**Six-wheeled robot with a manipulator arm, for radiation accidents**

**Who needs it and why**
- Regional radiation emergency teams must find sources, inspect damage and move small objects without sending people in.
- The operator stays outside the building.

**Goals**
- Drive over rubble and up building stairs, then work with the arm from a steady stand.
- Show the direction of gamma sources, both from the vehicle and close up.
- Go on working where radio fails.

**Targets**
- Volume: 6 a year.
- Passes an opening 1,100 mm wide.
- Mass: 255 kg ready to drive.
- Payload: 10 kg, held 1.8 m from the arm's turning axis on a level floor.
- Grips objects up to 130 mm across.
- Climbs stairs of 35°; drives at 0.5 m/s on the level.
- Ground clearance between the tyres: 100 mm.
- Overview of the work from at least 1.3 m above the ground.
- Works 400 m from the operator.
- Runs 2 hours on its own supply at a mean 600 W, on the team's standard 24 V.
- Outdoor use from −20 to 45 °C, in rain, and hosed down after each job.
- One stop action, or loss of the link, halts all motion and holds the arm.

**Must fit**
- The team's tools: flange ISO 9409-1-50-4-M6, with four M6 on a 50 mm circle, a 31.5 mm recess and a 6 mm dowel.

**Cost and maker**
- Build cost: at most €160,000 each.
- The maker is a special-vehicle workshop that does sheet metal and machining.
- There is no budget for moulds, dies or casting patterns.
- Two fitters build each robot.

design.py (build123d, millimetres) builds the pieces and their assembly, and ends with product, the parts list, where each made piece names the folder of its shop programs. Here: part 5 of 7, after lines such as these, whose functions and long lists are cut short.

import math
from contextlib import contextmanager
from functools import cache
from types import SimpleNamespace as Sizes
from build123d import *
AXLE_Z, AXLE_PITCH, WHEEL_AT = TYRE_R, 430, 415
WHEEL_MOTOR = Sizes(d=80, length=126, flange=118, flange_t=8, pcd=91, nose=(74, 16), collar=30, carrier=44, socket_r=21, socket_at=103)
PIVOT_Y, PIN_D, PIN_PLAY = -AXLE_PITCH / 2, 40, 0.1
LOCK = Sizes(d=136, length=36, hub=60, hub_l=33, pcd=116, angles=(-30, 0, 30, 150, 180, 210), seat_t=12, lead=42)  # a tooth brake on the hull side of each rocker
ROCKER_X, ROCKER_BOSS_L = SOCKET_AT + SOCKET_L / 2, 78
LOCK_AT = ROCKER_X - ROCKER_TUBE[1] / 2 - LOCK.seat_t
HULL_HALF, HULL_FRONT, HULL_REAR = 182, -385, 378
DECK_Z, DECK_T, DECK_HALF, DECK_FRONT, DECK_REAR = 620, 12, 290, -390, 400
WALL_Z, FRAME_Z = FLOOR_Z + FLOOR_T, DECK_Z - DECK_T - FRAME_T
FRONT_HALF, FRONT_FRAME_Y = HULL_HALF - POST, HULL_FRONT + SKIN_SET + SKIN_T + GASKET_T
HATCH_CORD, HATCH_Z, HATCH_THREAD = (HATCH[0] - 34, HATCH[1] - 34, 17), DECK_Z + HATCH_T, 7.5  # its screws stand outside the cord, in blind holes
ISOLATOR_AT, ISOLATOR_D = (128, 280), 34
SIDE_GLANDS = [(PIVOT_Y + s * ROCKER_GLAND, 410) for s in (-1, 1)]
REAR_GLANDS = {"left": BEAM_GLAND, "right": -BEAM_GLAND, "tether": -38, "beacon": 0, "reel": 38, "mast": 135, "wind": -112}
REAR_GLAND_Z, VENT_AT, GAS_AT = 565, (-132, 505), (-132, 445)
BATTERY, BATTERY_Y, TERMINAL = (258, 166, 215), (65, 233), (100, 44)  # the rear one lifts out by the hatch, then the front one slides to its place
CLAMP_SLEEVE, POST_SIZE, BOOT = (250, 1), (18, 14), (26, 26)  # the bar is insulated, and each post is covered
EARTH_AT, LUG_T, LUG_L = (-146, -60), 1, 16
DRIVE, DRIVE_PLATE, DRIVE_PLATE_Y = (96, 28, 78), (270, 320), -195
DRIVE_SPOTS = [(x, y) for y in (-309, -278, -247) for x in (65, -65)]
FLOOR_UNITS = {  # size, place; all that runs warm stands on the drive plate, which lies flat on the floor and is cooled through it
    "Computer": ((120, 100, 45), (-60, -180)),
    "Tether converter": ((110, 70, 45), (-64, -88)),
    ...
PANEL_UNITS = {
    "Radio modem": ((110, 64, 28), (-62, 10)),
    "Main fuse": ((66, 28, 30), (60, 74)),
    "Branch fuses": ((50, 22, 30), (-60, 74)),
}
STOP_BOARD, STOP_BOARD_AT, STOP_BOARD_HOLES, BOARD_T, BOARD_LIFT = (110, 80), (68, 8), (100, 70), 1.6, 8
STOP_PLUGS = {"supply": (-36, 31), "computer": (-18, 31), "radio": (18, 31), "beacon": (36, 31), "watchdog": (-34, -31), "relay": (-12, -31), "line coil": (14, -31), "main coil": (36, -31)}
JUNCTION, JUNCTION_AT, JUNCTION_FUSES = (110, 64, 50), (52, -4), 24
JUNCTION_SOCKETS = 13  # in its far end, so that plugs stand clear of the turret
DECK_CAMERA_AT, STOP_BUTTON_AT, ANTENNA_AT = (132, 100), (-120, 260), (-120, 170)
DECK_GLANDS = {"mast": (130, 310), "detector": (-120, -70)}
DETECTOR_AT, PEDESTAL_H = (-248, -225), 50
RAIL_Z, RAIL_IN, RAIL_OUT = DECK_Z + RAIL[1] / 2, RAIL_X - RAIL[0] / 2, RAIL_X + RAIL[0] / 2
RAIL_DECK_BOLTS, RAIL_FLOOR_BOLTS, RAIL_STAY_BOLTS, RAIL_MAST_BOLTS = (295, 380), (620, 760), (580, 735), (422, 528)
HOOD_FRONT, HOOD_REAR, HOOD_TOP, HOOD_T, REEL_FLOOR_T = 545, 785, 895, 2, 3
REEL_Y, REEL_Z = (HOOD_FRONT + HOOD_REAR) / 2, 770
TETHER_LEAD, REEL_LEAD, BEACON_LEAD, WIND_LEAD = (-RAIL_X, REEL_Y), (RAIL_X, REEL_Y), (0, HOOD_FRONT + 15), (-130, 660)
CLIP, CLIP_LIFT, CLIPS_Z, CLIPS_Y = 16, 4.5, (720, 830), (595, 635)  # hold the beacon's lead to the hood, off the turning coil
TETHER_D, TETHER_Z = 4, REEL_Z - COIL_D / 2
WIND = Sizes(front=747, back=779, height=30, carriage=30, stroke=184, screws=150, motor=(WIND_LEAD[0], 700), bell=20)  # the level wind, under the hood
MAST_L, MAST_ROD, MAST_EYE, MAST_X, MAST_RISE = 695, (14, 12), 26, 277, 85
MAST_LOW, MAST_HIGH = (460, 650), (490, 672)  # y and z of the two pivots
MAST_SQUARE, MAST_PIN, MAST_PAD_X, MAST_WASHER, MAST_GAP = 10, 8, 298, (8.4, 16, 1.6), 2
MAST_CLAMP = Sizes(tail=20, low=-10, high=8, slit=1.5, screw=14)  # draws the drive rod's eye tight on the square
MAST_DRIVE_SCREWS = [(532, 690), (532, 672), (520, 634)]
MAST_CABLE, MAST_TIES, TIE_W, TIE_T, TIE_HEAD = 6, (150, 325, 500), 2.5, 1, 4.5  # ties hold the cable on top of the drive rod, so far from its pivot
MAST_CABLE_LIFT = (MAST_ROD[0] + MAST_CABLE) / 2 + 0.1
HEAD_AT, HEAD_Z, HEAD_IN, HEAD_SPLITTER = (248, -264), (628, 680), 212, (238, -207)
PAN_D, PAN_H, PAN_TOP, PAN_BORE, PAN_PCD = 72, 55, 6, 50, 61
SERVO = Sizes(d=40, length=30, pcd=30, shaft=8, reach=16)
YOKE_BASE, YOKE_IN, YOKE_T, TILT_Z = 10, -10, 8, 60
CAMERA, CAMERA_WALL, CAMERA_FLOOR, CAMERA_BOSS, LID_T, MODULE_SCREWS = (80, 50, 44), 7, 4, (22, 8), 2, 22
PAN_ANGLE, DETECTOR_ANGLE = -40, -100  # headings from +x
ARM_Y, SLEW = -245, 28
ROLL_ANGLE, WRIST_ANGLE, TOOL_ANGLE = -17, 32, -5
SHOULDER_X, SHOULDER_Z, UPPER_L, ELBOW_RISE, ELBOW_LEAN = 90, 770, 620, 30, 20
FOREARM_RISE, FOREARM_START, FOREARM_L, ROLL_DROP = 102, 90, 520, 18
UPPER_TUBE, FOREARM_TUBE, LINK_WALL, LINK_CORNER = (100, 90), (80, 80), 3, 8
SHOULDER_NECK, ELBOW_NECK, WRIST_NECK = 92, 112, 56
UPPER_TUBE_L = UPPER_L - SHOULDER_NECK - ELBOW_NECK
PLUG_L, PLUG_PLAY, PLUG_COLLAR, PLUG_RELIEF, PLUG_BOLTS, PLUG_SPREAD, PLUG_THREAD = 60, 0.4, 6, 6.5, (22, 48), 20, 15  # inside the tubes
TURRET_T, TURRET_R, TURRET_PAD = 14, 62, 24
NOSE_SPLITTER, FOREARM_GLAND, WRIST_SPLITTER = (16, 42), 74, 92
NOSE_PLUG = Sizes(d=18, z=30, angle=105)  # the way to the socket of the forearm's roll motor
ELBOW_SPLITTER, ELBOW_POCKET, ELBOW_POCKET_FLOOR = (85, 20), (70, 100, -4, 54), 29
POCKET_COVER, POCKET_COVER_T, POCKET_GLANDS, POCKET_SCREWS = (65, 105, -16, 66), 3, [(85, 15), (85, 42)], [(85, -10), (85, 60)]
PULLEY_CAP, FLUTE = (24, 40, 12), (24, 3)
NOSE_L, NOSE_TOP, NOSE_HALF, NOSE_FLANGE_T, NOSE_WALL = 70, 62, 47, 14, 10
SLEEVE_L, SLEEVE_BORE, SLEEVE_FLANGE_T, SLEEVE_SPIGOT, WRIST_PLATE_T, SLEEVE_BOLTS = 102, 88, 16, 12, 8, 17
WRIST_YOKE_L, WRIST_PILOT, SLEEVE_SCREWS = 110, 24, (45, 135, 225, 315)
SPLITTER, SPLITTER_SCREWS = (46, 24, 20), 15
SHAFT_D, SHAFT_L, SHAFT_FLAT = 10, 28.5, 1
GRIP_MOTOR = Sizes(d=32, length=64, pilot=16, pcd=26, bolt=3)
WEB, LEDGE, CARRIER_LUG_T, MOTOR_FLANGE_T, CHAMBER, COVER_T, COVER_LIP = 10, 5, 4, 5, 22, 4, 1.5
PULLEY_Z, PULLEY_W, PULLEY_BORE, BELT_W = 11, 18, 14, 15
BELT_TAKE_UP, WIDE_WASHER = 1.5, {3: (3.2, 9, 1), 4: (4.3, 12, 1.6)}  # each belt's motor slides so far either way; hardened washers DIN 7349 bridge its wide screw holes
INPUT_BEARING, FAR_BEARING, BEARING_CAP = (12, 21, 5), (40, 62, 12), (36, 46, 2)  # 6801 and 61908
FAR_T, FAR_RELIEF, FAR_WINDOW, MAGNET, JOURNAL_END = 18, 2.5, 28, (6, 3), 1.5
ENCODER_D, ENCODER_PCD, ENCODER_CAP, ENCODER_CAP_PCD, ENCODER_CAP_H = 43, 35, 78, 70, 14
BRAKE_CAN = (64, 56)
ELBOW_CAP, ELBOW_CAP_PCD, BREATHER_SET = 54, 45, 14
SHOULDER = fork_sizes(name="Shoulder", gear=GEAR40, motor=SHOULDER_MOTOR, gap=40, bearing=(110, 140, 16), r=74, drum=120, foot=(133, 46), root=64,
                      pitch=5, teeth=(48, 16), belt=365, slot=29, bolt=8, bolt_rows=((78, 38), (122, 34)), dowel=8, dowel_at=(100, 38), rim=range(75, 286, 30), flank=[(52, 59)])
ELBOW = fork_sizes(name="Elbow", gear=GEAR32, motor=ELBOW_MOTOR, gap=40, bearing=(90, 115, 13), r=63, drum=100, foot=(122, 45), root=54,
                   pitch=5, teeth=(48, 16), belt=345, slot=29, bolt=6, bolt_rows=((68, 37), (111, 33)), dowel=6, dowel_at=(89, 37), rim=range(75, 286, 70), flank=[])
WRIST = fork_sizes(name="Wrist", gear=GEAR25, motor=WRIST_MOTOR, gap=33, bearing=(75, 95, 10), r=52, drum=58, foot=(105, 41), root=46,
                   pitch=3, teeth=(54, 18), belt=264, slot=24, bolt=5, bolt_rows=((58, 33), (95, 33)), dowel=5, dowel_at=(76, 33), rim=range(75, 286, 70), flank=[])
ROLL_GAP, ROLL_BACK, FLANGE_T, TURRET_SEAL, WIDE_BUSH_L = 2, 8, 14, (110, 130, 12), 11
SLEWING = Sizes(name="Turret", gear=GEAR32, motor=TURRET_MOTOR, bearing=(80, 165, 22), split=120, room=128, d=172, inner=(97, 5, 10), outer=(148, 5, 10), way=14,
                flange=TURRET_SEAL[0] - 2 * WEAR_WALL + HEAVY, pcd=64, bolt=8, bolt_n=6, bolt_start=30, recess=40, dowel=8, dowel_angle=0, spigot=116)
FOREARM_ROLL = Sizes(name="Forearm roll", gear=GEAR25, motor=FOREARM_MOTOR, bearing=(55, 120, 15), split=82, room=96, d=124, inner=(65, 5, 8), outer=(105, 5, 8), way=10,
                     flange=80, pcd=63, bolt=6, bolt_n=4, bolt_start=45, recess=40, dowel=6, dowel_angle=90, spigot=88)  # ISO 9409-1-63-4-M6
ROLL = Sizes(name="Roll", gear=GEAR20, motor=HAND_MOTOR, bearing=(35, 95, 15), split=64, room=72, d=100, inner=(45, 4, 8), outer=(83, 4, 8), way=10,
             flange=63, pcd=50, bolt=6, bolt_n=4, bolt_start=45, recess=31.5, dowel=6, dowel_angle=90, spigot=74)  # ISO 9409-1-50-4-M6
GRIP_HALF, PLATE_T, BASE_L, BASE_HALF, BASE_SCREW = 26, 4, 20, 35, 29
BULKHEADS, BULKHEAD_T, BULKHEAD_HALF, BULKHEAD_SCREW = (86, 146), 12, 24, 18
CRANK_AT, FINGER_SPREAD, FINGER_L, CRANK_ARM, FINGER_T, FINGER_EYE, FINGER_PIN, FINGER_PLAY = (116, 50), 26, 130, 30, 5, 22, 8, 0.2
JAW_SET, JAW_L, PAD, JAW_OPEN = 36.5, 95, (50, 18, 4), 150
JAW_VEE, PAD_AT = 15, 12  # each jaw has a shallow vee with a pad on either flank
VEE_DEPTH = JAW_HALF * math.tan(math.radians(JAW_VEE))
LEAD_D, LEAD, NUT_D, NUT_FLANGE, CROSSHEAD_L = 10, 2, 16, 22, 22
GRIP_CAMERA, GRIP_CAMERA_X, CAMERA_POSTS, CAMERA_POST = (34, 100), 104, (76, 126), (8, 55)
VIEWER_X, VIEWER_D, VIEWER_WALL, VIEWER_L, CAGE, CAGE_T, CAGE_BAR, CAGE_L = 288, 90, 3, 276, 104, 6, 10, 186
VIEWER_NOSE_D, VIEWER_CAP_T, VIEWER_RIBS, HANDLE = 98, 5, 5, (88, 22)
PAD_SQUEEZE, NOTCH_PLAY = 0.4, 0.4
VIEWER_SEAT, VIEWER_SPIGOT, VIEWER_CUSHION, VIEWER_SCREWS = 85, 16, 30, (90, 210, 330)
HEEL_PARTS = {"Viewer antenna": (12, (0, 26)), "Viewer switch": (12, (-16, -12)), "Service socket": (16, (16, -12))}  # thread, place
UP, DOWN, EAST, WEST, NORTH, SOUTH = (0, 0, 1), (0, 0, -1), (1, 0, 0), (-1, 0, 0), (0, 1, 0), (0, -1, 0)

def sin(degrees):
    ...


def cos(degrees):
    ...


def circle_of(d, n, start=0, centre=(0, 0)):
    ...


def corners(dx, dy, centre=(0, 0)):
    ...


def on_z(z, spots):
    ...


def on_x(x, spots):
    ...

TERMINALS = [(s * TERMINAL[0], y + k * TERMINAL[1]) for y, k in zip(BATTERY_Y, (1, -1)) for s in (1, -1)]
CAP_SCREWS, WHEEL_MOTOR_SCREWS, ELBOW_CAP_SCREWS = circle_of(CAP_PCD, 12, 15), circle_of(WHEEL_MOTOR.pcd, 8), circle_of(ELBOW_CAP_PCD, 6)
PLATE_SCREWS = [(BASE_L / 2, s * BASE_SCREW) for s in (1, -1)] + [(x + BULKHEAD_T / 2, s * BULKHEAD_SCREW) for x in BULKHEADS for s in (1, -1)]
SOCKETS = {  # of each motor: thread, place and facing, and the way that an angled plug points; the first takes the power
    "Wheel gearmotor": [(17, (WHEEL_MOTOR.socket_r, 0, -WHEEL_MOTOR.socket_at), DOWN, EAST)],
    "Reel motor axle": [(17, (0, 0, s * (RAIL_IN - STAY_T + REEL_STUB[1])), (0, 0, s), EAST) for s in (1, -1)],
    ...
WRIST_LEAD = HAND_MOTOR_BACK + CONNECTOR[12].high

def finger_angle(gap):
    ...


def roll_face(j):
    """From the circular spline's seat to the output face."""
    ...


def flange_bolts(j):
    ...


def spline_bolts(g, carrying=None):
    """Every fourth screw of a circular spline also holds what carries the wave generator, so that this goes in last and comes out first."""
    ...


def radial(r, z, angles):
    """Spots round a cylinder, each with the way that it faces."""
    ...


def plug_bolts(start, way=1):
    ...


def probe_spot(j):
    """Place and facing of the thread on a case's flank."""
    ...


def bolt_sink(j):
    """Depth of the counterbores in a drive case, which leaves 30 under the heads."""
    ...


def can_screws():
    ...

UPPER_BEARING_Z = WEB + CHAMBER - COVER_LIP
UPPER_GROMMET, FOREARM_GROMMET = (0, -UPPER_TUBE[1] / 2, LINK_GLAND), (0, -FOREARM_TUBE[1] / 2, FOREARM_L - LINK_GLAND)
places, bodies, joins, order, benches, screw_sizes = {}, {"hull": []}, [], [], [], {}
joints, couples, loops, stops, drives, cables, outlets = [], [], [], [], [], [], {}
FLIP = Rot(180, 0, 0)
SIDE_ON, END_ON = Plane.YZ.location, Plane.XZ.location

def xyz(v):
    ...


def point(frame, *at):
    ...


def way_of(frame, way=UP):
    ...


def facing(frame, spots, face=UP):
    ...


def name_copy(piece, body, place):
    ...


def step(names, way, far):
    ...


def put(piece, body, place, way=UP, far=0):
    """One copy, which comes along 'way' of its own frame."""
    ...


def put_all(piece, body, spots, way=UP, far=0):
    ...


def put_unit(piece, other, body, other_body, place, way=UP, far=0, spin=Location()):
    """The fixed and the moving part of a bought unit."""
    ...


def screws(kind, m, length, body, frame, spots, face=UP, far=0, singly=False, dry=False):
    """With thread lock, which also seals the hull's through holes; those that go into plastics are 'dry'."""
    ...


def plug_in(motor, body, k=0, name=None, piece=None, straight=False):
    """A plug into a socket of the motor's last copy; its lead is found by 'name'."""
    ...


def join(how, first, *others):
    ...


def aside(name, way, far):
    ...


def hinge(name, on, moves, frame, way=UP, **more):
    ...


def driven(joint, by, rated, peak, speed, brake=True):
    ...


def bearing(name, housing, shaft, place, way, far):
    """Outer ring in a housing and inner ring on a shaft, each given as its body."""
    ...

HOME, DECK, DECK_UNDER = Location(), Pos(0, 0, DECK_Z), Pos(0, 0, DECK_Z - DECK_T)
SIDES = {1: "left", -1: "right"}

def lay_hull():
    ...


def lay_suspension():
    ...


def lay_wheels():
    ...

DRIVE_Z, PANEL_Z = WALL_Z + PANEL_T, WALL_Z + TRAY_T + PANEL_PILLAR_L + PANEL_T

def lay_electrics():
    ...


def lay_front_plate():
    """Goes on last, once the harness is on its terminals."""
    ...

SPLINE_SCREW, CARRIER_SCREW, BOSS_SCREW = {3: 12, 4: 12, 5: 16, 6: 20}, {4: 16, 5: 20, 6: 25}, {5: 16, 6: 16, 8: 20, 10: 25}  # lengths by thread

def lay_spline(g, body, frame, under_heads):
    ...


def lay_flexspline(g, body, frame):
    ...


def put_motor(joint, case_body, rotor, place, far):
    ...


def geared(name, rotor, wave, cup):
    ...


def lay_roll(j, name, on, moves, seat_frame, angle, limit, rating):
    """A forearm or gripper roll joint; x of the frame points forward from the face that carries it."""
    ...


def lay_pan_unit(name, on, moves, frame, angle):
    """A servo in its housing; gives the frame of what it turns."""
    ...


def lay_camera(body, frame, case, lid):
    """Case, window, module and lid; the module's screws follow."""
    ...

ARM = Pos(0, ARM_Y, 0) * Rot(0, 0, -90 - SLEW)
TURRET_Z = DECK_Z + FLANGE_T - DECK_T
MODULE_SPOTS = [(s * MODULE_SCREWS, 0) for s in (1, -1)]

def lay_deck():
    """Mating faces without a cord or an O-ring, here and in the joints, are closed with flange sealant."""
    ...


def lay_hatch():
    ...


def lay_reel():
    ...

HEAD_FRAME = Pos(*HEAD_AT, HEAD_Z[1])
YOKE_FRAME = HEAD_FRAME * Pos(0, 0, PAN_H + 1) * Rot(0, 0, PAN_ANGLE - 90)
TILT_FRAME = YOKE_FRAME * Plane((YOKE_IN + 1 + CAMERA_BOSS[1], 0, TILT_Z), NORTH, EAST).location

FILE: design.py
def lay_mast():
    def pivot(at, along=0, x=MAST_X):
        return SIDE_ON * Pos(at[0] - along, at[1], x)

    def washers(body, x, *spots):
        put_all("Mast washer", body, [pivot(*spot, x) for spot in spots], UP, 20)

    inner, outer, low, tips = MAST_X - MAST_GAP, MAST_X + MAST_ROD[1] + MAST_GAP - MAST_WASHER[2], (MAST_LOW, 0), [(at, MAST_L) for at in (MAST_LOW, MAST_HIGH)]
    put("Mast bracket", "hull", Pos(RAIL_OUT, 0, 0) * SIDE_ON, UP, 10)
    screws("Cap", 6, 16, "hull", HOME, on_x(RAIL_OUT + 10, [(y, RAIL_Z) for y in RAIL_MAST_BOLTS]), EAST)
    washers("hull", inner, low, (MAST_HIGH, 0))
    put("Mast guide rod", "mast guide rod", pivot(MAST_LOW), UP, 20)
    washers("hull", outer, low)
    put("Shoulder screw", "hull", pivot(*low, inner), UP, 32)
    rod = put("Mast drive rod", "mast drive rod", pivot(MAST_HIGH), UP, 20)
    motor = put_unit("Mast gearmotor", "Mast gearmotor shaft", "hull", "mast drive rod", Pos(MAST_PAD_X, 0, 0) * SIDE_ON, UP, 40, Pos(*MAST_HIGH))
    screws("Cap", 5, 16, "hull", HOME, on_x(MAST_PAD_X + 8, MAST_DRIVE_SCREWS), EAST)
    screws("Cap", 4, 16, "mast drive rod", pivot(MAST_HIGH), [(MAST_CLAMP.screw, MAST_CLAMP.high, MAST_ROD[1] / 2)], NORTH)
    join("clamp", motor[1], rod)
    plug_in("Mast gearmotor", "hull")
    put("Mast head", "mast head", HOME, UP, 80)
    lay_splitter("mast head", Pos(*HEAD_SPLITTER, HEAD_Z[1]))
    step([name_copy("Mast washer", "mast head", pivot(*tip, inner)) for tip in tips], UP, 80)
    washers("mast head", outer, *tips)
    put_all("Shoulder screw", "mast head", [pivot(*tip, inner) for tip in tips], UP, 32)
    join("tie", rod, *[put("Cable tie", "mast drive rod", pivot(MAST_HIGH, along, MAST_X + MAST_ROD[1] / 2) * Rot(0, 90, 0), "tied") for along in MAST_TIES])
    hinge("mast", "hull", "mast drive rod", pivot(MAST_HIGH), DOWN, range=[0, MAST_RISE], after={"turret": SLEW})  # the stowed elbow lies over it
    hinge("mast guide", "hull", "mast guide rod", pivot(MAST_LOW), DOWN)
    hinge("mast head", "mast drive rod", "mast head", pivot(MAST_HIGH, MAST_L))
    loops.append({"between": ["mast guide rod", "mast head"], "at": point(pivot(MAST_LOW, MAST_L), 0, 0, 0), "axis": EAST})
    driven("mast", motor, 25, 40, 15)
    pan, head = lay_pan_unit("camera pan", "mast head", "camera yoke", HEAD_FRAME, PAN_ANGLE - 90)
    with aside("survey camera", UP, 20):
        put("Camera yoke", "camera yoke", head)
        tilt = put_unit("Servo", "Servo shaft", "camera yoke", "survey camera", head * Plane((YOKE_IN - YOKE_T, 0, TILT_Z), UP, EAST).location, DOWN, 20)
        screws("Cap", 3, 10, "camera yoke", head, on_x(YOKE_IN - 3.5, circle_of(SERVO.pcd, 3, 90, (0, TILT_Z))), EAST)
        with aside("camera body", way_of(TILT_FRAME), 20):
            lay_camera("survey camera", TILT_FRAME, "Camera case", "Camera lid")
            screws("Button", 3, 10, "survey camera", TILT_FRAME, on_z(0, MODULE_SPOTS), DOWN, dry=True)
        screws("Set", 4, 8, "survey camera", TILT_FRAME, [(0, CAMERA_BOSS[0] / 2, -CAMERA_BOSS[1] / 2)], NORTH)
    screws("Set", 4, 10, "camera yoke", head, [(SERVO.shaft / 2 - SHAFT_FLAT + 10, 0, YOKE_BASE / 2)], EAST)
    hinge("camera pan", "mast head", "camera yoke", head, range=[-170 - (PAN_ANGLE + 90), 170 - (PAN_ANGLE + 90)])
    hinge("camera tilt", "camera yoke", "survey camera", TILT_FRAME, range=[-45, 90])
    driven("camera pan", pan, 2, 4, 45, False)
    driven("camera tilt", tilt, 2, 4, 45, False)


def lay_hub(j, body, frame):
    hub = put(j.name + " hub", body, frame)
    join("glue", hub, put("Encoder magnet", body, frame * Pos(0, 0, -j.gap - FAR_BEARING[2] - JOURNAL_END - MAGNET[1] / 2), DOWN, 6))
    return hub, lay_flexspline(j.gear, body, frame * Pos(0, 0, j.seat))


def lay_far_cheek(j, fork, hub_body, frame):
    cheek = put(j.name + " cheek", fork, frame * Pos(0, 0, -j.gap))
    rings = bearing("Far bearing", fork, hub_body, frame * Pos(0, 0, -j.gap - FAR_BEARING[2]), UP, 20)
    join("press", cheek, rings[0])
    join("press", cheek, *put_all(f"Dowel {j.dowel}x20", fork, facing(frame, on_z(-j.gap - 10, j.dowels)), UP, 15))
    return rings[1]


def bolt_far_cheek(j, fork, frame):
    screws("Cap", j.bolt, 25 if j.bolt > 6 else 20, fork, frame, on_z(9 - FAR_T - j.gap, j.bolts), DOWN, 40)


def lay_fork_drive(j, name, fork, hub_body, frame, hub, cup, far_ring):
    """The drive case with reducer, belt and motor, its cover, and the encoder on the far side."""
    g, m, seat_frame, shaft, rotor = j.gear, j.motor, frame * Pos(0, 0, j.seat), name + " input", name + " rotor"
    motor_frame = seat_frame * Pos(j.centres, 0, 0)
    with aside(name + " drive", way_of(frame), m.length + 20):
        case = put(j.name + " case", fork, frame)
        join("press", case, *put_all(f"Dowel {j.dowel}x20", fork, facing(frame, on_z(j.gap - 10, j.dowels)), DOWN, 15))
        if j is SHOULDER:
            put("Temperature probe", fork, facing(frame, *probe_spot(j))[0], UP, 12)
            put("Breather", fork, facing(frame, [(-j.r, 0, j.top - BREATHER_SET)], WEST)[0], UP, 12)
        lay_spline(g, fork, seat_frame, LEDGE)
        near = bearing(j.name + " bearing", fork, hub_body, frame * Pos(0, 0, j.gap), DOWN, 30)
        motor = put_motor(name, fork, rotor, motor_frame * FLIP, 90)
        put_all(f"Wide washer M{m.bolt}", fork, facing(motor_frame, on_z(LEDGE, circle_of(m.pcd, 4))), UP, 30)
        screws("Cap", m.bolt, 12, fork, motor_frame, on_z(LEDGE + WIDE_WASHER[m.bolt][2], circle_of(m.pcd, 4)))  # tightened once the belt is tensioned
    screws("Cap", j.bolt, 45 if j.bolt > 6 else 40, fork, frame, on_z(j.top - bolt_sink(j), j.bolts))
    with aside(name + " input", way_of(frame), 60):
        carrier = put(j.name + " carrier", fork, seat_frame)
        lower = bearing("Input bearing", fork, shaft, seat_frame * Pos(0, 0, WEB - 1 - INPUT_BEARING[2]), UP, 30)
        spindle = put("Input shaft", shaft, seat_frame, UP, 50)
        wave = put(f"Wave generator {g.name}", shaft, seat_frame, DOWN, 50)
        big = put(f"Pulley {j.teeth[0]}T", shaft, seat_frame * Pos(0, 0, PULLEY_Z), UP, 30)
        upper = bearing("Input bearing", fork, shaft, seat_frame * Pos(0, 0, UPPER_BEARING_Z), UP, 10)
    screws("Cap", g.bolt, CARRIER_SCREW[g.bolt], fork, seat_frame, on_z(LEDGE + CARRIER_LUG_T, spline_bolts(g, True)))
    small = put(f"Pulley {j.teeth[1]}T", rotor, motor_frame * Pos(0, 0, PULLEY_Z), UP, 40)
    band = put(j.name + " belt", fork, seat_frame * Pos(0, 0, PULLEY_Z + (PULLEY_W - BELT_W) / 2), "wound")  # an endless belt, slipped on while the motor is slid in
    cover = frame * Pos(0, 0, j.top)
    with aside(name + " cover", way_of(frame), 30):
        lid = put(j.name + " cover", fork, cover)
        cap = put(j.name + " bearing cap", fork, cover * Pos(0, 0, -COVER_LIP), UP, 10)
        if j is ELBOW:
            screws("Button", 3, 6, fork, cover, on_z(COVER_T + BEARING_CAP[2], ELBOW_CAP_SCREWS))
        else:
            join("glue", lid, cap)  # retaining compound
        if j is SHOULDER:
            join("glue", lid, put("Pulley cap", fork, cover * Pos(j.centres, 0, COVER_T), UP, 10))
        if j is ELBOW:
            foot = cover * Pos(j.centres, 0, COVER_T)
            with aside("brake can", way_of(frame), 20):
                can = put("Brake can", fork, foot)
                join("glue", can, put("Brake chopper", fork, foot * Pos(0, 0, 1), DOWN, BRAKE_CAN[1]))
                join("press", can, put("Cable bush", fork, facing(foot, [(0, 7.5 - BRAKE_CAN[0] / 2, BRAKE_CAN[1] / 2)], SOUTH)[0], UP, 16))
            screws("Countersunk", 3, 10, fork, cover, on_z(0, can_screws()), DOWN)
    screws("Countersunk", 3, 10, fork, cover, on_z(COVER_T, j.cover_screws))
    join("press", case, near[0])
    join("press", carrier, lower[0])
    join("glue", hub, near[1], far_ring)  # the journals slide in by hand, with a retaining compound that a puller parts
    join("press", spindle, lower[1], upper[1])
    join("glue", spindle, wave, big)  # retaining compound; the flats carry the torque
    join("glue", motor[1], small)
    back = frame * Pos(0, 0, -j.gap - FAR_T)
    put("Encoder board", fork, back * Pos(0, 0, -BOARD_T), DOWN, 10)
    screws("Cap", 3, 5, fork, back, on_z(-BOARD_T, circle_of(ENCODER_PCD, 2, 90)), DOWN)
    join("snap", put("Encoder cap", fork, back * FLIP, UP, 10), put("Small grommet", fork, back * FLIP * Pos(0, 0, ENCODER_CAP_H), UP, 8))
    screws("Cap", 3, 8, fork, back, on_z(-3, circle_of(ENCODER_CAP_PCD, 3, 60)), DOWN)
    for k in range(len(SOCKETS[piece := name.capitalize() + " motor"])):
        plug_in(piece, fork, k)
    hinge(shaft, fork, shaft, seat_frame)
    hinge(rotor, fork, rotor, motor_frame)
    geared(name, shaft, wave, cup)
    couples.append({"follows": rotor, "drive": shaft, "between": [small, big], "belt": band})
    return motor


def bolt_tube(body, tube, size, start, way, length=16):
    for s, face in ((1, EAST), (-1, WEST)):
        screws("Button", 6, length, body, tube, on_x(s * size[0] / 2, [(y, z) for z, y in plug_bolts(start, way)]), face)


def lay_tube(piece, body, tube, grommet):
    link = put(piece, body, tube, DOWN, PLUG_L + 5)
    join("snap", link, put("Grommet", body, facing(tube, [grommet], SOUTH)[0], UP, 8))
    return link


def lay_splitter(body, frame, length=12):
    put("Splitter", body, frame, UP, 10)
    screws("Cap", 4, length, body, frame, [(s * SPLITTER_SCREWS, 0, 6) for s in (1, -1)], UP, 28)


ELBOW_X, ELBOW_Z = SHOULDER_X - UPPER_L, SHOULDER_Z + ELBOW_RISE
SHOULDER_FORK = ARM * Plane((SHOULDER_X, 0, SHOULDER_Z), DOWN, NORTH).location
ELBOW_YOKE = ARM * Plane((ELBOW_X, 0, ELBOW_Z), EAST, NORTH).location
ELBOW_FORK = ELBOW_YOKE * Rot(0, 0, ELBOW_LEAN - 90)
UPPER_FRAME = ARM * Plane((ELBOW_X + ELBOW_NECK + UPPER_TUBE_L, 0, SHOULDER_Z), UP, WEST).location
FOREARM_FRAME = ARM * Plane((ELBOW_X + FOREARM_START + FOREARM_L, 0, ELBOW_Z + FOREARM_RISE), UP, WEST).location
NOSE_FACE = ARM * Pos(ELBOW_X + FOREARM_START + FOREARM_L + NOSE_L, 0, ELBOW_Z + FOREARM_RISE - ROLL_DROP)
WRIST_CENTRE = NOSE_FACE * Pos(ROLL_BACK + roll_face(FOREARM_ROLL) + WRIST_YOKE_L, 0, 0) * Rot(ROLL_ANGLE, 0, 0)
WRIST_FORK, HAND = WRIST_CENTRE * Rot(0, 0, 180), WRIST_CENTRE * Rot(0, 0, WRIST_ANGLE)
BODY_FACE = HAND * Pos(WRIST_NECK + WRIST_PLATE_T + SLEEVE_L, 0, 0)
GRIPPER = BODY_FACE * Pos(ROLL_BACK + roll_face(ROLL), 0, 0) * Rot(TOOL_ANGLE, 0, 0)
BACKWARD = Rot(0, -90, 0)
NOSE = NOSE_FACE * BACKWARD

def lay_arm():
    near, far = way_of(ARM, NORTH), way_of(ARM, SOUTH)
    base = ARM * Pos(0, 0, TURRET_Z)
    put("Turret", "turret", base, UP, 20)
    screws("Cap", SLEWING.bolt, 35, "turret", base, on_z(TURRET_PAD, flange_bolts(SLEWING)))
    lay_splitter("turret", base * Pos(0, 0, TURRET_PAD) * Rot(0, 0, 90))
    with aside("shoulder cheek", far, 30):
        far_ring = lay_far_cheek(SHOULDER, "turret", "upper arm", SHOULDER_FORK)
    bolt_far_cheek(SHOULDER, "turret", SHOULDER_FORK)
    with aside("upper arm", near, 110):
        hub, cup = lay_hub(SHOULDER, "upper arm", SHOULDER_FORK * Rot(0, 0, 90))
        with aside("upper tube", way_of(ARM, WEST), PLUG_L + 5):
            link = lay_tube("Upper arm tube", "upper arm", UPPER_FRAME, UPPER_GROMMET)
        bolt_tube("upper arm", UPPER_FRAME, UPPER_TUBE, 0, 1)
        with aside("elbow hub", way_of(ARM, WEST), PLUG_L + 5):
            elbow_hub, elbow_cup = lay_hub(ELBOW, "upper arm", ELBOW_YOKE)
            cover = ELBOW_YOKE * Pos(0, 0, 1 - ELBOW.gap)
            put("Pocket cover", "upper arm", cover, DOWN, 10)
            screws("Countersunk", 3, 10, "upper arm", cover, on_z(0, POCKET_SCREWS), DOWN)
        bolt_tube("upper arm", UPPER_FRAME, UPPER_TUBE, UPPER_TUBE_L, -1)
    join("glue", link, hub, elbow_hub)  # structural epoxy fills the play of the plugs, and the screws clamp the joint
    motor = lay_fork_drive(SHOULDER, "shoulder", "turret", "upper arm", SHOULDER_FORK, hub, cup, far_ring)
    hinge("shoulder", "turret", "upper arm", SHOULDER_FORK, range=[0, 180])
    driven("shoulder", motor, 580, 840, 10)

    with aside("forearm", far, 110):
        yoke = put("Elbow yoke", "forearm", ELBOW_YOKE)
        with aside("elbow cheek", far, 30):
            far_ring = lay_far_cheek(ELBOW, "forearm", "upper arm", ELBOW_FORK)
        bolt_far_cheek(ELBOW, "forearm", ELBOW_FORK)
        link = lay_tube("Forearm tube", "forearm", FOREARM_FRAME, FOREARM_GROMMET)
        bolt_tube("forearm", FOREARM_FRAME, FOREARM_TUBE, FOREARM_L, -1)
        nose = put("Forearm nose", "forearm", NOSE, DOWN, PLUG_L + 5)
        join("glue", link, yoke, nose)
        (spot, face), = radial(NOSE_HALF - 5, NOSE_PLUG.z, [NOSE_PLUG.angle])
        join("press", nose, put("Connector bush", "forearm", facing(NOSE, [spot], face)[0], UP, 10))
        bolt_tube("forearm", FOREARM_FRAME, FOREARM_TUBE, 0, 1, 12)
        lay_splitter("forearm", NOSE * Plane((NOSE_SPLITTER[0], NOSE_HALF, NOSE_SPLITTER[1]), UP, NORTH).location)
        put("Cable gland", "forearm", facing(FOREARM_FRAME, [(0, FOREARM_TUBE[1] / 2, FOREARM_GLAND)], NORTH)[0], UP, 12)
    order[-1]["turn"] = {"at": point(ELBOW_FORK, 0, 0, 0), "axis": far, "angle": 20}
    motor = lay_fork_drive(ELBOW, "elbow", "forearm", "upper arm", ELBOW_FORK, elbow_hub, elbow_cup, far_ring)
    lay_splitter("upper arm", ELBOW_YOKE * Pos(*ELBOW_SPLITTER, ELBOW.gap - 1) * Rot(0, 0, 90))
    put_all("Cable gland", "upper arm", facing(cover, on_z(0, POCKET_GLANDS), DOWN), UP, 12)
    hinge("elbow", "upper arm", "forearm", ELBOW_FORK, DOWN, range=[0, 180], after={"shoulder": 45})
    driven("elbow", motor, 280, 480, 15)

    lay_roll(FOREARM_ROLL, "forearm roll", "forearm", "wrist", NOSE_FACE, ROLL_ANGLE, 170, (100, 200, 30))
    put("Wrist yoke", "wrist", WRIST_FORK, WEST, 20)
    screws("Cap", FOREARM_ROLL.bolt, 20, "wrist", WRIST_FORK, on_x(WRIST_YOKE_L - 11, flange_bolts(FOREARM_ROLL)), WEST)
    lay_splitter("wrist", WRIST_FORK * Plane((WRIST_SPLITTER, -WRIST.foot[1], 0), UP, SOUTH).location)
    with aside("wrist cheek", way_of(WRIST_FORK, DOWN), 30):
        far_ring = lay_far_cheek(WRIST, "wrist", "hand", WRIST_FORK)
    bolt_far_cheek(WRIST, "wrist", WRIST_FORK)
    with aside("wrist hub", way_of(WRIST_FORK), 90):
        hub, cup = lay_hub(WRIST, "hand", HAND)
    motor = lay_fork_drive(WRIST, "wrist pitch", "wrist", "hand", WRIST_FORK, hub, cup, far_ring)
    hinge("wrist pitch", "wrist", "hand", WRIST_FORK, range=[-100 - WRIST_ANGLE, 100 - WRIST_ANGLE])
    driven("wrist pitch", motor, 100, 200, 30)

    put("Wrist plate", "hand", HAND * Pos(WRIST_NECK + WRIST_PLATE_T, 0, 0) * BACKWARD, DOWN, 10)
    screws("Cap", 5, 20, "hand", HAND, on_x(WRIST_NECK + WRIST_PLATE_T, corners(SLEEVE_BOLTS, SLEEVE_BOLTS)), EAST)
    body = BODY_FACE * BACKWARD
    with aside("hand", way_of(body, DOWN), 30):  # its motor is plugged in from the open back
        put("Wrist body", "hand", body)
        lay_roll(ROLL, "gripper roll", "hand", "gripper", BODY_FACE, TOOL_ANGLE, 180, (30, 90, 45))
        put("Short cable gland", "hand", facing(body, [(FLUTE[1] - ROLL.d / 2, 0, WRIST_LEAD)], WEST)[0], UP, 12)
    for spot, face in radial(ROLL.d / 2, SLEEVE_L - SLEEVE_SPIGOT / 2, SLEEVE_SCREWS):
        screws("Countersunk", 5, 16, "hand", body, [spot], face)


GRIP_GAP = 2 * ((VIEWER_D / 2 - PAD_SQUEEZE + PAD[2]) / cos(JAW_VEE) - VEE_DEPTH - PAD[2])  # between the edges of the pads


def crosshead_x(gap):
    return CRANK_AT[0] + CRANK_ARM * sin(finger_angle(gap))


GRIP_RANGE = [round(crosshead_x(gap) - crosshead_x(GRIP_GAP), 2) for gap in (0, JAW_OPEN)]
GRIP_CENTRE = CRANK_AT[0] + FINGER_L * cos(finger_angle(GRIP_GAP)) + JAW_L - PAD[0] / 2


def lay_gripper():
    g, angle, forward = GRIPPER, finger_angle(GRIP_GAP), way_of(GRIPPER, EAST)
    put("Gripper base", "gripper", g, EAST, 20)
    screws("Cap", ROLL.bolt, 20, "gripper", g, on_x(11, flange_bolts(ROLL)), EAST)
    link_z, slider = GRIP_HALF - FINGER_PLAY - FINGER_T / 2, g * Pos(crosshead_x(GRIP_GAP), 0, 0)
    fingers = {hand: g * Rot(90 - 90 * s, 0, 0) * Pos(*CRANK_AT) for s, hand in SIDES.items()}
    swing, up, kinds = Rot(0, 0, angle), way_of(g), (("crank", 0), ("link", FINGER_SPREAD))

    def lay_links(height):
        return {(hand, kind): step([name_copy("Finger " + kind, f"{hand} {kind}", fingers[hand] * Pos(0, y, s * height) * swing)], up, 70)[0] for s, hand in SIDES.items() for kind, y in kinds}

    with aside("gripper", forward, 30):
        put("Gripper plate", "gripper", g * Pos(0, 0, -GRIP_HALF - PLATE_T))
        lower, pins = lay_links(-link_z), {}
        for hand, kind in lower:
            link, body = fingers[hand] * Pos(0, dict(kinds)[kind], 0) * swing, f"{hand} {kind}"
            pins[hand, kind] = step([name_copy("Dowel 8x60", body, link * Pos(0, 0, -30)), *[name_copy("Dowel 8x50", body, link * Pos(x, y, -25)) for x, y in [(FINGER_L, 0)] + [(0, -CRANK_ARM)] * (kind == "crank")]], up, 20)
        with aside("grip drive", up, 70):
            put("Motor bulkhead", "gripper", g * Pos(BULKHEADS[0], 0, 0))
            axis = g * Pos(BULKHEADS[0], 0, 0) * BACKWARD
            motor = put_unit("Grip motor", "Grip lead screw", "gripper", "lead screw", axis, UP, 100)
            screws("Cap", GRIP_MOTOR.bolt, 16, "gripper", g, on_x(BULKHEADS[0] + BULKHEAD_T - 3.5, circle_of(GRIP_MOTOR.pcd, 4, 45)), EAST)
            crosshead = put("Crosshead", "crosshead", slider, EAST, 60)
            nut = put("Grip nut", "crosshead", slider * Pos(CROSSHEAD_L / 2, 0, 0) * BACKWARD, DOWN, 60)
            join("glue", crosshead, nut)  # retaining compound; its flange carries the grip
            put("Front bulkhead", "gripper", g * Pos(BULKHEADS[1], 0, 0), EAST, 20)
        pads = []
        for hand, root in fingers.items():
            tip = root * swing * Pos(FINGER_L, 0, 0) * Rot(0, 0, -angle)
            jaw = step([name_copy("Jaw", hand + " jaw", tip)], up, 60)[0]
            for s in (1, -1):
                slope = Pos(JAW_L - PAD[0] / 2, PAD[2] - JAW_SET + VEE_DEPTH, 0) * Rot(90 + s * JAW_VEE, 0, 0) * Pos(0, s * PAD_AT, 0)
                pads.append(put("Jaw pad", hand + " jaw", tip * slope, UP, 10))
                join("glue", jaw, pads[-1])
            hinge(hand + " crank", "gripper", hand + " crank", root)
            hinge(hand + " link", "gripper", hand + " link", root * Pos(0, FINGER_SPREAD))
            hinge(hand + " jaw", hand + " crank", hand + " jaw", tip)
            loops.append({"between": [hand + " link", hand + " jaw"], "at": point(tip, 0, FINGER_SPREAD, 0), "axis": up})
            loops.append({"between": ["crosshead", hand + " crank"], "type": "slot", "at": point(root * swing, 0, -CRANK_ARM, 0), "axis": up, "along": way_of(g, NORTH)})
        upper = lay_links(link_z)
        for key, pressed in pins.items():
            join("press", lower[key], *pressed)
            join("press", upper[key], *pressed)
        with aside("gripper top", up, 20):
            top = g * Pos(0, 0, GRIP_HALF)
            put("Gripper camera", "gripper", top * Pos(GRIP_CAMERA_X, 0, PLATE_T + CAMERA_POST[1]))
            put_all("Camera post", "gripper", [top * Pos(x, 0, PLATE_T + CAMERA_POST[1]) * FLIP for x in CAMERA_POSTS], UP, 10)
            put("Gripper plate", "gripper", top, DOWN, 10)
            screws("Countersunk", 4, 10, "gripper", top, [(x, 0, 0) for x in CAMERA_POSTS], DOWN)
        for s, face in ((1, UP), (-1, DOWN)):
            screws("Button", 5, 12, "gripper", g, on_z(s * (GRIP_HALF + PLATE_T), PLATE_SCREWS[2:]), face)
    for s, face in ((1, UP), (-1, DOWN)):
        screws("Button", 5, 12, "gripper", g, on_z(s * (GRIP_HALF + PLATE_T), PLATE_SCREWS[:2]), face)
    for k in (0, 1):
        plug_in("Grip motor", "gripper", k)
    joints.append({"name": "jaws", "type": "slide", "on": "gripper", "moves": "crosshead", "at": point(slider, 0, 0, 0), "axis": forward, "range": GRIP_RANGE, "after": {"viewer": VIEWER_OUT}})
    hinge("lead screw", "gripper", "lead screw", axis, DOWN)
    couples.append({"follows": "lead screw", "drive": "jaws", "ratio": -360 / LEAD, "between": [motor[1], nut], "unit": True})
    driven("jaws", motor, 2400, 3200, 2.5, False)
    return pads


VIEWER_OUT = 170


def lay_viewer(pads):
    v = GRIPPER * Pos(VIEWER_X, 0, 0) * SIDE_ON
    with aside("viewer", way_of(v), VIEWER_OUT):
        heel = put("Viewer heel", "viewer", v)
        tube = put("Viewer tube", "viewer", v * Pos(0, 0, CAGE_T), UP, 10)
        bars = put_all("Viewer bar", "viewer", [v * Pos(x, y, CAGE_T) for x, y in corners((CAGE - CAGE_BAR) / 2, (CAGE - CAGE_BAR) / 2)], UP, 10)
        join("weld", put("Viewer collar", "viewer", v * Pos(0, 0, CAGE_T + CAGE_L), UP, 100), tube, *bars)
        join("weld", heel, tube, *bars, put("Viewer handle", "viewer", v * Plane((0, CAGE / 2 - HANDLE[1], 0), EAST, NORTH).location, NORTH, 10))
        gusset = put("Viewer gusset", "viewer", v * Plane((0, VIEWER_D / 2, CAGE_T), UP, WEST).location, NORTH, 10)
        join("weld", gusset, heel, tube)
        join("glue", tube, put("Viewer sleeve", "viewer", v * Pos(0, 0, 2 * CAGE_T + CAGE_L), UP, 100))
        for piece, (_, spot) in HEEL_PARTS.items():
            put(piece, "viewer", facing(v, on_z(0, [spot]), DOWN)[0], UP, 15)
        join("glue", heel, put("Viewer cushion", "viewer", v * Pos(0, 0, CAGE_T), UP, VIEWER_L + 10))
        put("Collimated detector", "viewer", v * Pos(0, 0, CAGE_T + VIEWER_CUSHION - 2), UP, VIEWER_L + 10)
        mouth = v * Pos(0, 0, CAGE_T + VIEWER_L)
        with aside("viewer cap", way_of(v), 30):
            put("Viewer cap", "viewer", mouth)
            put("Viewer O-ring", "viewer", mouth * Pos(0, 0, 3.95 - VIEWER_SPIGOT), "opened")
        for spot, face in radial(VIEWER_NOSE_D / 2, -4.5, VIEWER_SCREWS):
            screws("Countersunk", 3, 12, "viewer", mouth, [spot], face)
    for m, spot in HEEL_PARTS.values():
        cable(3, run("viewer", v, (*spot, m - 4), (*spot, CAGE_T + VIEWER_CUSHION - 2)), finish="grey rubber")
    # The viewer has no guide: it is a loose tool that the jaws grip, and is free once they open
    joints.append({"name": "viewer", "type": "slide", "on": "gripper", "moves": "viewer", "at": point(GRIPPER, GRIP_CENTRE, 0, 0), "axis": way_of(v), "range": [0, VIEWER_OUT],
                   "comes_out": True, "holds_by": [pads[0], tube]})


def lay_out():
    lay_hull()
    lay_suspension()
    lay_electrics()
    lay_deck()
    lay_hatch()
    lay_reel()
    lay_wheels()
    lay_mast()
    lay_arm()
    lay_viewer(lay_gripper())
    lay_front_plate()
    lay_cables()


def copies(piece, shape):
    return [place * shape for place in places[piece]]


def depth_of(body):
    return 0 if body == "hull" else 1 + depth_of(next(j["on"] for j in joints if j["moves"] == body))


# ================================================================ cables
BEND = 3.8  # radius of a bend, in diameters
ROLL_LOOP = Sizes(lead=30, droop=20, nose_leg=75, wrist_leg=105)  # slack for the whole range of the forearm roll
ROCKER_LOOP = Sizes(at=290, drop=40)  # hangs free from gland to gland, with slack for the rocker's whole swing
MAST_LOOP = Sizes(x=190, lead=20, slant=40, leg=25)  # hangs free from the last tie to the head, with slack for the mast's whole rise
ELBOW_LOOP = Sizes(out=122, end=25)  # the elbow motor's lead passes over the bus cable, with slack for the elbow's whole range
HAND_LOOP = Sizes(ring_leg=21, corner=(30, -30, 18), plug_leg=12)  # lies still inside the wrist body
SOCKET_H, BUS_Z, DUCT_Z = 9, 368, REAR_GLAND_Z
RISER_Y, LANE_X, CROSSING_Y = -55, 149, 330  # cables rise ahead of the batteries, and go aft along the walls, clear of the hatch


def run(body, frame, *corners_):
    return body, [(frame * Pos(*c)).position for c in corners_]


def cable(d, *runs, finish="black rubber"):
    """Each run is fast to one body and bends round its corners; between two runs the cable hangs free."""
    through = []
    for body, spots in runs:
        legs = [(b - a).normalized() for a, b in zip(spots, spots[1:])]
        marks = [(spots[0], legs[0])]
        for spot, come, out in zip(spots[1:], legs, legs[1:]):
            reach = BEND * d * math.tan(math.radians(come.get_angle(out)) / 2)
            marks += [(spot - come * reach, come), (spot + out * reach, out)]
        marks.append((spots[-1], legs[-1]))
        through += [[body, xyz(at), xyz(way)] for k, (at, way) in enumerate(marks) if k == 0 or (at - marks[k - 1][0]).length > 0.5]
    cables.append({"d": d, "finish": finish, "through": through})


def arch(start, end, top, *between):
    """Up from one socket in the hull, across, and down or up to another."""
    return run("hull", HOME, *rise(start, top), *on_z(top, [*between, end[:2]]), end)


def rise(start, top, x=None):
    """From a socket up to a height; the cables of the front bay first pass under the turret's drive."""
    if start[1] > -150 or top < 400:
        return [start, (*start[:2], top)]
    return [start, (*start[:2], BUS_Z), (x or start[0], RISER_Y, BUS_Z), (x or start[0], RISER_Y, top)]


def unit_socket(piece, side, shift=0):
    (length, _, height), (x, y) = {**FLOOR_UNITS, **PANEL_UNITS}[piece]
    return x + side * length / 4 + shift, y, (PANEL_Z if piece in PANEL_UNITS else DRIVE_Z) + height + SOCKET_H


def drive_socket(spot, outer):
    x, y = spot
    return x + math.copysign(DRIVE[0] / 4, x if outer else -x), y, DRIVE_Z + DRIVE[2] + SOCKET_H


def into(name, *far, k=0):
    """The way into a plug's outlet, from that far out."""
    return [point(outlets[name, k], 0, 0, z) for z in (*far, 0)]


def board_plug(name, shift=0):
    return STOP_BOARD_AT[0] + STOP_PLUGS[name][0] + shift, STOP_BOARD_AT[1] + STOP_PLUGS[name][1], PANEL_Z + BOARD_LIFT + BOARD_T


def along_wall(start, side, z, back):
    x = side * LANE_X
    way = rise(start, z, x)
    return way + [(x, start[1] + 40, z)] * (way[-1][0] != x) + [(x, back, DUCT_Z)]


def out_astern(start, gland, z=DUCT_Z):
    """From a socket in the hull to just inside one of the rear glands."""
    x = REAR_GLANDS[gland]
    return along_wall(start, math.copysign(1, x), z, CROSSING_Y - 50 * (abs(x) > 100)) + [(x, CROSSING_Y, DUCT_Z)]


def lay_supply():
    plus, minus = "red rubber", "black rubber"
    front_left, front_right, rear_left, rear_right = on_z(WALL_Z + BATTERY[2] + POST_SIZE[1], TERMINALS)
    (x, z), pole_y, fused, switched = ISOLATOR_AT, FRONT_FRAME_Y + 45, unit_socket("Main fuse", 1), unit_socket("Line contactor", 1)
    cable(10, arch(front_left, rear_left, 520), finish=plus)
    cable(10, arch(front_right, unit_socket("Main fuse", -1), 580), finish=plus)
    cable(10, run("hull", HOME, fused, (*fused[:2], 580), (x + 5, RISER_Y, 580), (x + 5, RISER_Y, z), (x + 5, pole_y, z)), finish=plus)
    cable(10, run("hull", HOME, (x - 5, pole_y, z), (x - 5, pole_y + 55, z), (x - 5, pole_y + 55, BUS_Z), (*switched[:2], BUS_Z), switched), finish=plus)
    cable(10, arch(unit_socket("Line contactor", -1, -2), unit_socket("Main contactor", 1, 2), BUS_Z), finish=plus)
    cable(10, arch(unit_socket("Main contactor", -1), unit_socket("Bus block", 1), BUS_Z), finish=plus)
    for s in (1, -1):
        cable(4, arch(unit_socket("Main contactor", s, -6 * s), unit_socket("Precharge resistor", -s), 340), finish=plus)
    cable(10, arch(rear_right, unit_socket("Bus block", -1, 12), 570), finish=minus)
    cable(7, arch(unit_socket("Tether converter", 1, -8), unit_socket("Branch fuses", -1, -4), 565), finish=plus)
    cable(7, arch(unit_socket("Branch fuses", -1, 4), unit_socket("Main fuse", 1, -8), 565), finish=plus)
    cable(7, arch(unit_socket("Tether converter", 1, 2), unit_socket("Bus block", -1, -12), 335), finish=minus)
    cable(4, arch(unit_socket("Tether converter", -1, -12), (EARTH_AT[0], EARTH_AT[1] - LUG_L, WALL_Z + 12), 325), finish="green rubber")
    cable(4, arch(unit_socket("Line contactor", 1, 6), unit_socket("Branch fuses", 1, 4), 557), finish=plus)
    cable(4, arch(unit_socket("Branch fuses", 1, -4), board_plug("supply", -2), 557), finish=plus)
    cable(4, arch(unit_socket("Bus block", -1, -6), board_plug("supply", 2), 557), finish=minus)
    for k, spot in enumerate(DRIVE_SPOTS):
        cable(8, arch(unit_socket("Bus block", math.copysign(1, spot[0]), 8 * (k // 2) - 14), drive_socket(spot, False), BUS_Z))
    cable(8, arch(unit_socket("Bus block", -1, 4), unit_socket("CAN hub", 1), BUS_Z))
    cable(8, arch(unit_socket("Bus block", -1, -16), unit_socket("Terminal strip", 1), 330))
    (x, y), z = JUNCTION_AT, DECK_Z + JUNCTION[2] / 2
    holder, socket = y - JUNCTION[1] / 2 + 12, x - JUNCTION[0] / 2 + 12
    near, far = x + JUNCTION_FUSES, x - JUNCTION_FUSES
    cable(5, run("hull", HOME, *rise(unit_socket("Bus block", 1, 12), DUCT_Z), (near, y + 4, DUCT_Z), (near, y + 4, z), (near, holder, z)))
    cable(5, run("hull", HOME, *rise(unit_socket("Computer", 1, -14), DUCT_Z), (x - 10, y - JUNCTION_SOCKETS, DUCT_Z), (x - 10, y - JUNCTION_SOCKETS, z), (socket, y - JUNCTION_SOCKETS, z)))
    for corners_ in (((near - 4, holder), (near - 4, y - 6), (far + 4, y - 6), (far + 4, holder)), ((near + 4, holder), (near + 4, y - 2), (socket, y - JUNCTION_SOCKETS + 2)),
                     ((far - 3, holder), (far - 3, y + JUNCTION_SOCKETS), (socket, y + JUNCTION_SOCKETS))):
        cable(3, run("hull", HOME, *on_z(z, corners_)), finish=plus)
    # Hoses lead what gas the batteries' valves let off out of the hull.
    (x, z), lane, (front, rear) = GAS_AT, -BATTERY[0] / 2 - 26, BATTERY_Y
    cable(6, run("hull", HOME, *on_z(z, [(-BATTERY[0] / 2, front + 60), (lane, front + 60), (lane, 300), (x, 345), (x, HULL_REAR + 26)])), finish="grey rubber")
    cable(6, run("hull", HOME, *on_z(z, [(-BATTERY[0] / 2, rear - 60), (lane, rear - 60), (lane, rear - 30)])), finish="grey rubber")


def lay_signals():
    """The stop circuit, the CAN bus with its enable line, Ethernet, and the small supplies."""
    low = [(unit_socket("Computer", 1, 14), unit_socket("Tether converter", 1, 12)), (unit_socket("Computer", 1, 10), unit_socket("CAN hub", 1, 9)),
           (unit_socket("Computer", -1, 12), unit_socket("Safety relay", -1, -8)), (unit_socket("Safety relay", -1, -3), unit_socket("CAN hub", 1, 5)),
           (unit_socket("Safety relay", 1, -8), unit_socket("Line contactor", 1, -6)), (unit_socket("Safety relay", 1, 8), unit_socket("Main contactor", 1, 7)),
           *[(unit_socket("Computer", -1, -shift), unit_socket("Terminal strip", -1, -shift)) for shift in (6, 12)],
           *[(unit_socket("CAN hub", 1, -shift), unit_socket("Terminal strip", -1, shift)) for shift in (5, 9)]]
    for column in (DRIVE_SPOTS[::2], DRIVE_SPOTS[1::2]):
        chain = [(x - math.copysign(10, x), y, z) for x, y, z in (drive_socket(spot, False) for spot in column)]
        low += zip([unit_socket("CAN hub", -1, 9), *chain], chain)
    high = [(unit_socket("Line contactor", -1, 6), board_plug("line coil")), (unit_socket("Main contactor", -1, -7), board_plug("main coil")),
            (unit_socket("Safety relay", -1, 6), board_plug("relay")), (unit_socket("Safety relay", 1), (*STOP_BUTTON_AT, HATCH_Z - 45)),
            (unit_socket("Computer", 1, 6), board_plug("computer")), (unit_socket("Computer", 1), board_plug("watchdog")),
            (board_plug("radio"), unit_socket("Radio modem", 1, 10)), (unit_socket("Computer", 1, -8), unit_socket("Radio modem", 1, -10)),
            (unit_socket("Radio modem", -1), (*ANTENNA_AT, HATCH_Z - 14)), (unit_socket("Computer", -1, 6), (*DECK_CAMERA_AT, HATCH_Z + CAMERA_FLOOR))]
    for pairs, top in ((low, 350), (high, 557)):
        for start, end in pairs:
            cable(4, arch(start, end, top), finish="grey rubber")


def lay_chassis_cables():
    gland_end = HULL_REAR + 24
    for side, hand in SIDES.items():
        front, middle, rear = (drive_socket(spot, True) for spot in DRIVE_SPOTS if spot[0] * side > 0)
        x, loop = side * ROCKER_X, side * ROCKER_LOOP.at
        for socket, (y, z), where in zip((front, middle), SIDE_GLANDS, ("front", "middle")):
            cable(9, run("hull", HOME, socket, (*socket[:2], z), (side * 135, y, z), (loop, y, z), (loop, y, z - ROCKER_LOOP.drop)),
                  run(hand + " rocker", HOME, (x, y, AXLE_Z + 68), (x, y, AXLE_Z), *into(f"{hand} {where} wheel")))
        y = PIVOT_Y - side * LOCK.lead
        cable(4, run(hand + " rocker", HOME, (side * LOCK_AT, y, AXLE_Z), (x, y, AXLE_Z), (x, y - side * 40, AXLE_Z)))
        x = REAR_GLANDS[hand]
        cable(9, run("hull", HOME, *out_astern(rear, hand), (x, gland_end, DUCT_Z)),
              run("rear beam", HOME, (x, AXLE_PITCH, AXLE_Z + 58), (x, AXLE_PITCH, AXLE_Z - WHEEL_MOTOR.socket_r), *into(hand + " rear wheel")))
    for k, gland, start, (x, y) in ((0, "reel", unit_socket("CAN hub", -1, 4), REEL_LEAD), (1, "tether", unit_socket("Tether converter", -1), TETHER_LEAD)):
        cable(6, run("hull", HOME, *out_astern(start, gland, 556), (REAR_GLANDS[gland], 480, DUCT_Z), (x - math.copysign(60, x), y, DUCT_Z), (x, y, DUCT_Z), *into("Reel motor axle", k=k)))
    (x, y), end = WIND_LEAD, into("Level wind")[0]
    cable(5, run("hull", HOME, *out_astern(unit_socket("CAN hub", -1, -9), "wind", 574), (REAR_GLANDS["wind"], 480, DUCT_Z), (x, y, DUCT_Z), (x, y, end[2]), end))
    cable(TETHER_D, run("level wind", HOME, (0, REEL_Y, TETHER_Z), (0, HOOD_REAR + WIND.bell + 4, TETHER_Z)))
    (x, y), wall, under = BEACON_LEAD, HOOD_FRONT + HOOD_T + CLIP_LIFT, HOOD_TOP - HOOD_T - CLIP_LIFT
    cable(5, run("hull", HOME, *out_astern(board_plug("beacon"), "beacon", 547), *on_x(x, [(y, DUCT_Z), (y, DECK_Z + 15), (wall, DECK_Z + 50), (wall, under), (REEL_Y - 10, under), (REEL_Y + 1, HOOD_TOP)])))
    cable(6, run("hull", HOME, *out_astern(unit_socket("CAN hub", -1), "mast", 574), (REAR_GLANDS["mast"], 440, DUCT_Z), *into("Mast gearmotor", 50)))


def up_through_deck(start, gland, top):
    x, y = DECK_GLANDS[gland]
    return [*(along_wall(start, 1, DUCT_Z, y - 80) if y > 0 else rise(start, DUCT_Z)), (x, y, DUCT_Z), (x, y, top)]

def lay_deck_cables():
    (x, y), z = DETECTOR_AT, DECK_Z + PEDESTAL_H + 9
    cable(6, run("hull", HOME, *up_through_deck(unit_socket("CAN hub", -1, -4), "detector", z), (x, y + 80, z), (x, y + 12, z), (x, y, z + 10)))
    (y, z), rod = MAST_HIGH, (MAST_X + MAST_ROD[1] / 2, MAST_HIGH[1] + MAST_CABLE_LIFT)
    knee = y - MAST_TIES[-1] - MAST_LOOP.lead
    loop = [(rod[0], knee), (MAST_LOOP.x, knee - MAST_LOOP.slant), (MAST_LOOP.x, knee - MAST_LOOP.slant - MAST_LOOP.leg)]
    cable(MAST_CABLE, run("hull", HOME, *up_through_deck(unit_socket("Terminal strip", 1, 10), "mast", z), (RAIL_IN - 24, y + 10, z), (RAIL_IN - 12, y, z + 30)),
          run("mast drive rod", HOME, *on_z(rod[1], [(rod[0], y - MAST_TIES[0]), *loop])),
          run("mast head", HOME, (HEAD_SPLITTER[0], HEAD_SPLITTER[1] + 20, HEAD_Z[1] + 10), (HEAD_SPLITTER[0], HEAD_SPLITTER[1] + SPLITTER[1] / 2, HEAD_Z[1] + 10)))
    cable(3, run("mast head", HEAD_FRAME, (0, HEAD_SPLITTER[1] - HEAD_AT[1] - SPLITTER[1] / 2, 9), (0, 10, 9), (0, 0, 19)))
    cable(3, run("camera yoke", YOKE_FRAME, (0, 0, SERVO.reach - PAN_TOP - 1), (0, 0, 22), (0, 26, 22), (-32, 26, 22), (-32, 14, TILT_Z - 14)))
    cable(3, run("survey camera", TILT_FRAME, (0, 0, -1), (0, 0, CAMERA_FLOOR)))
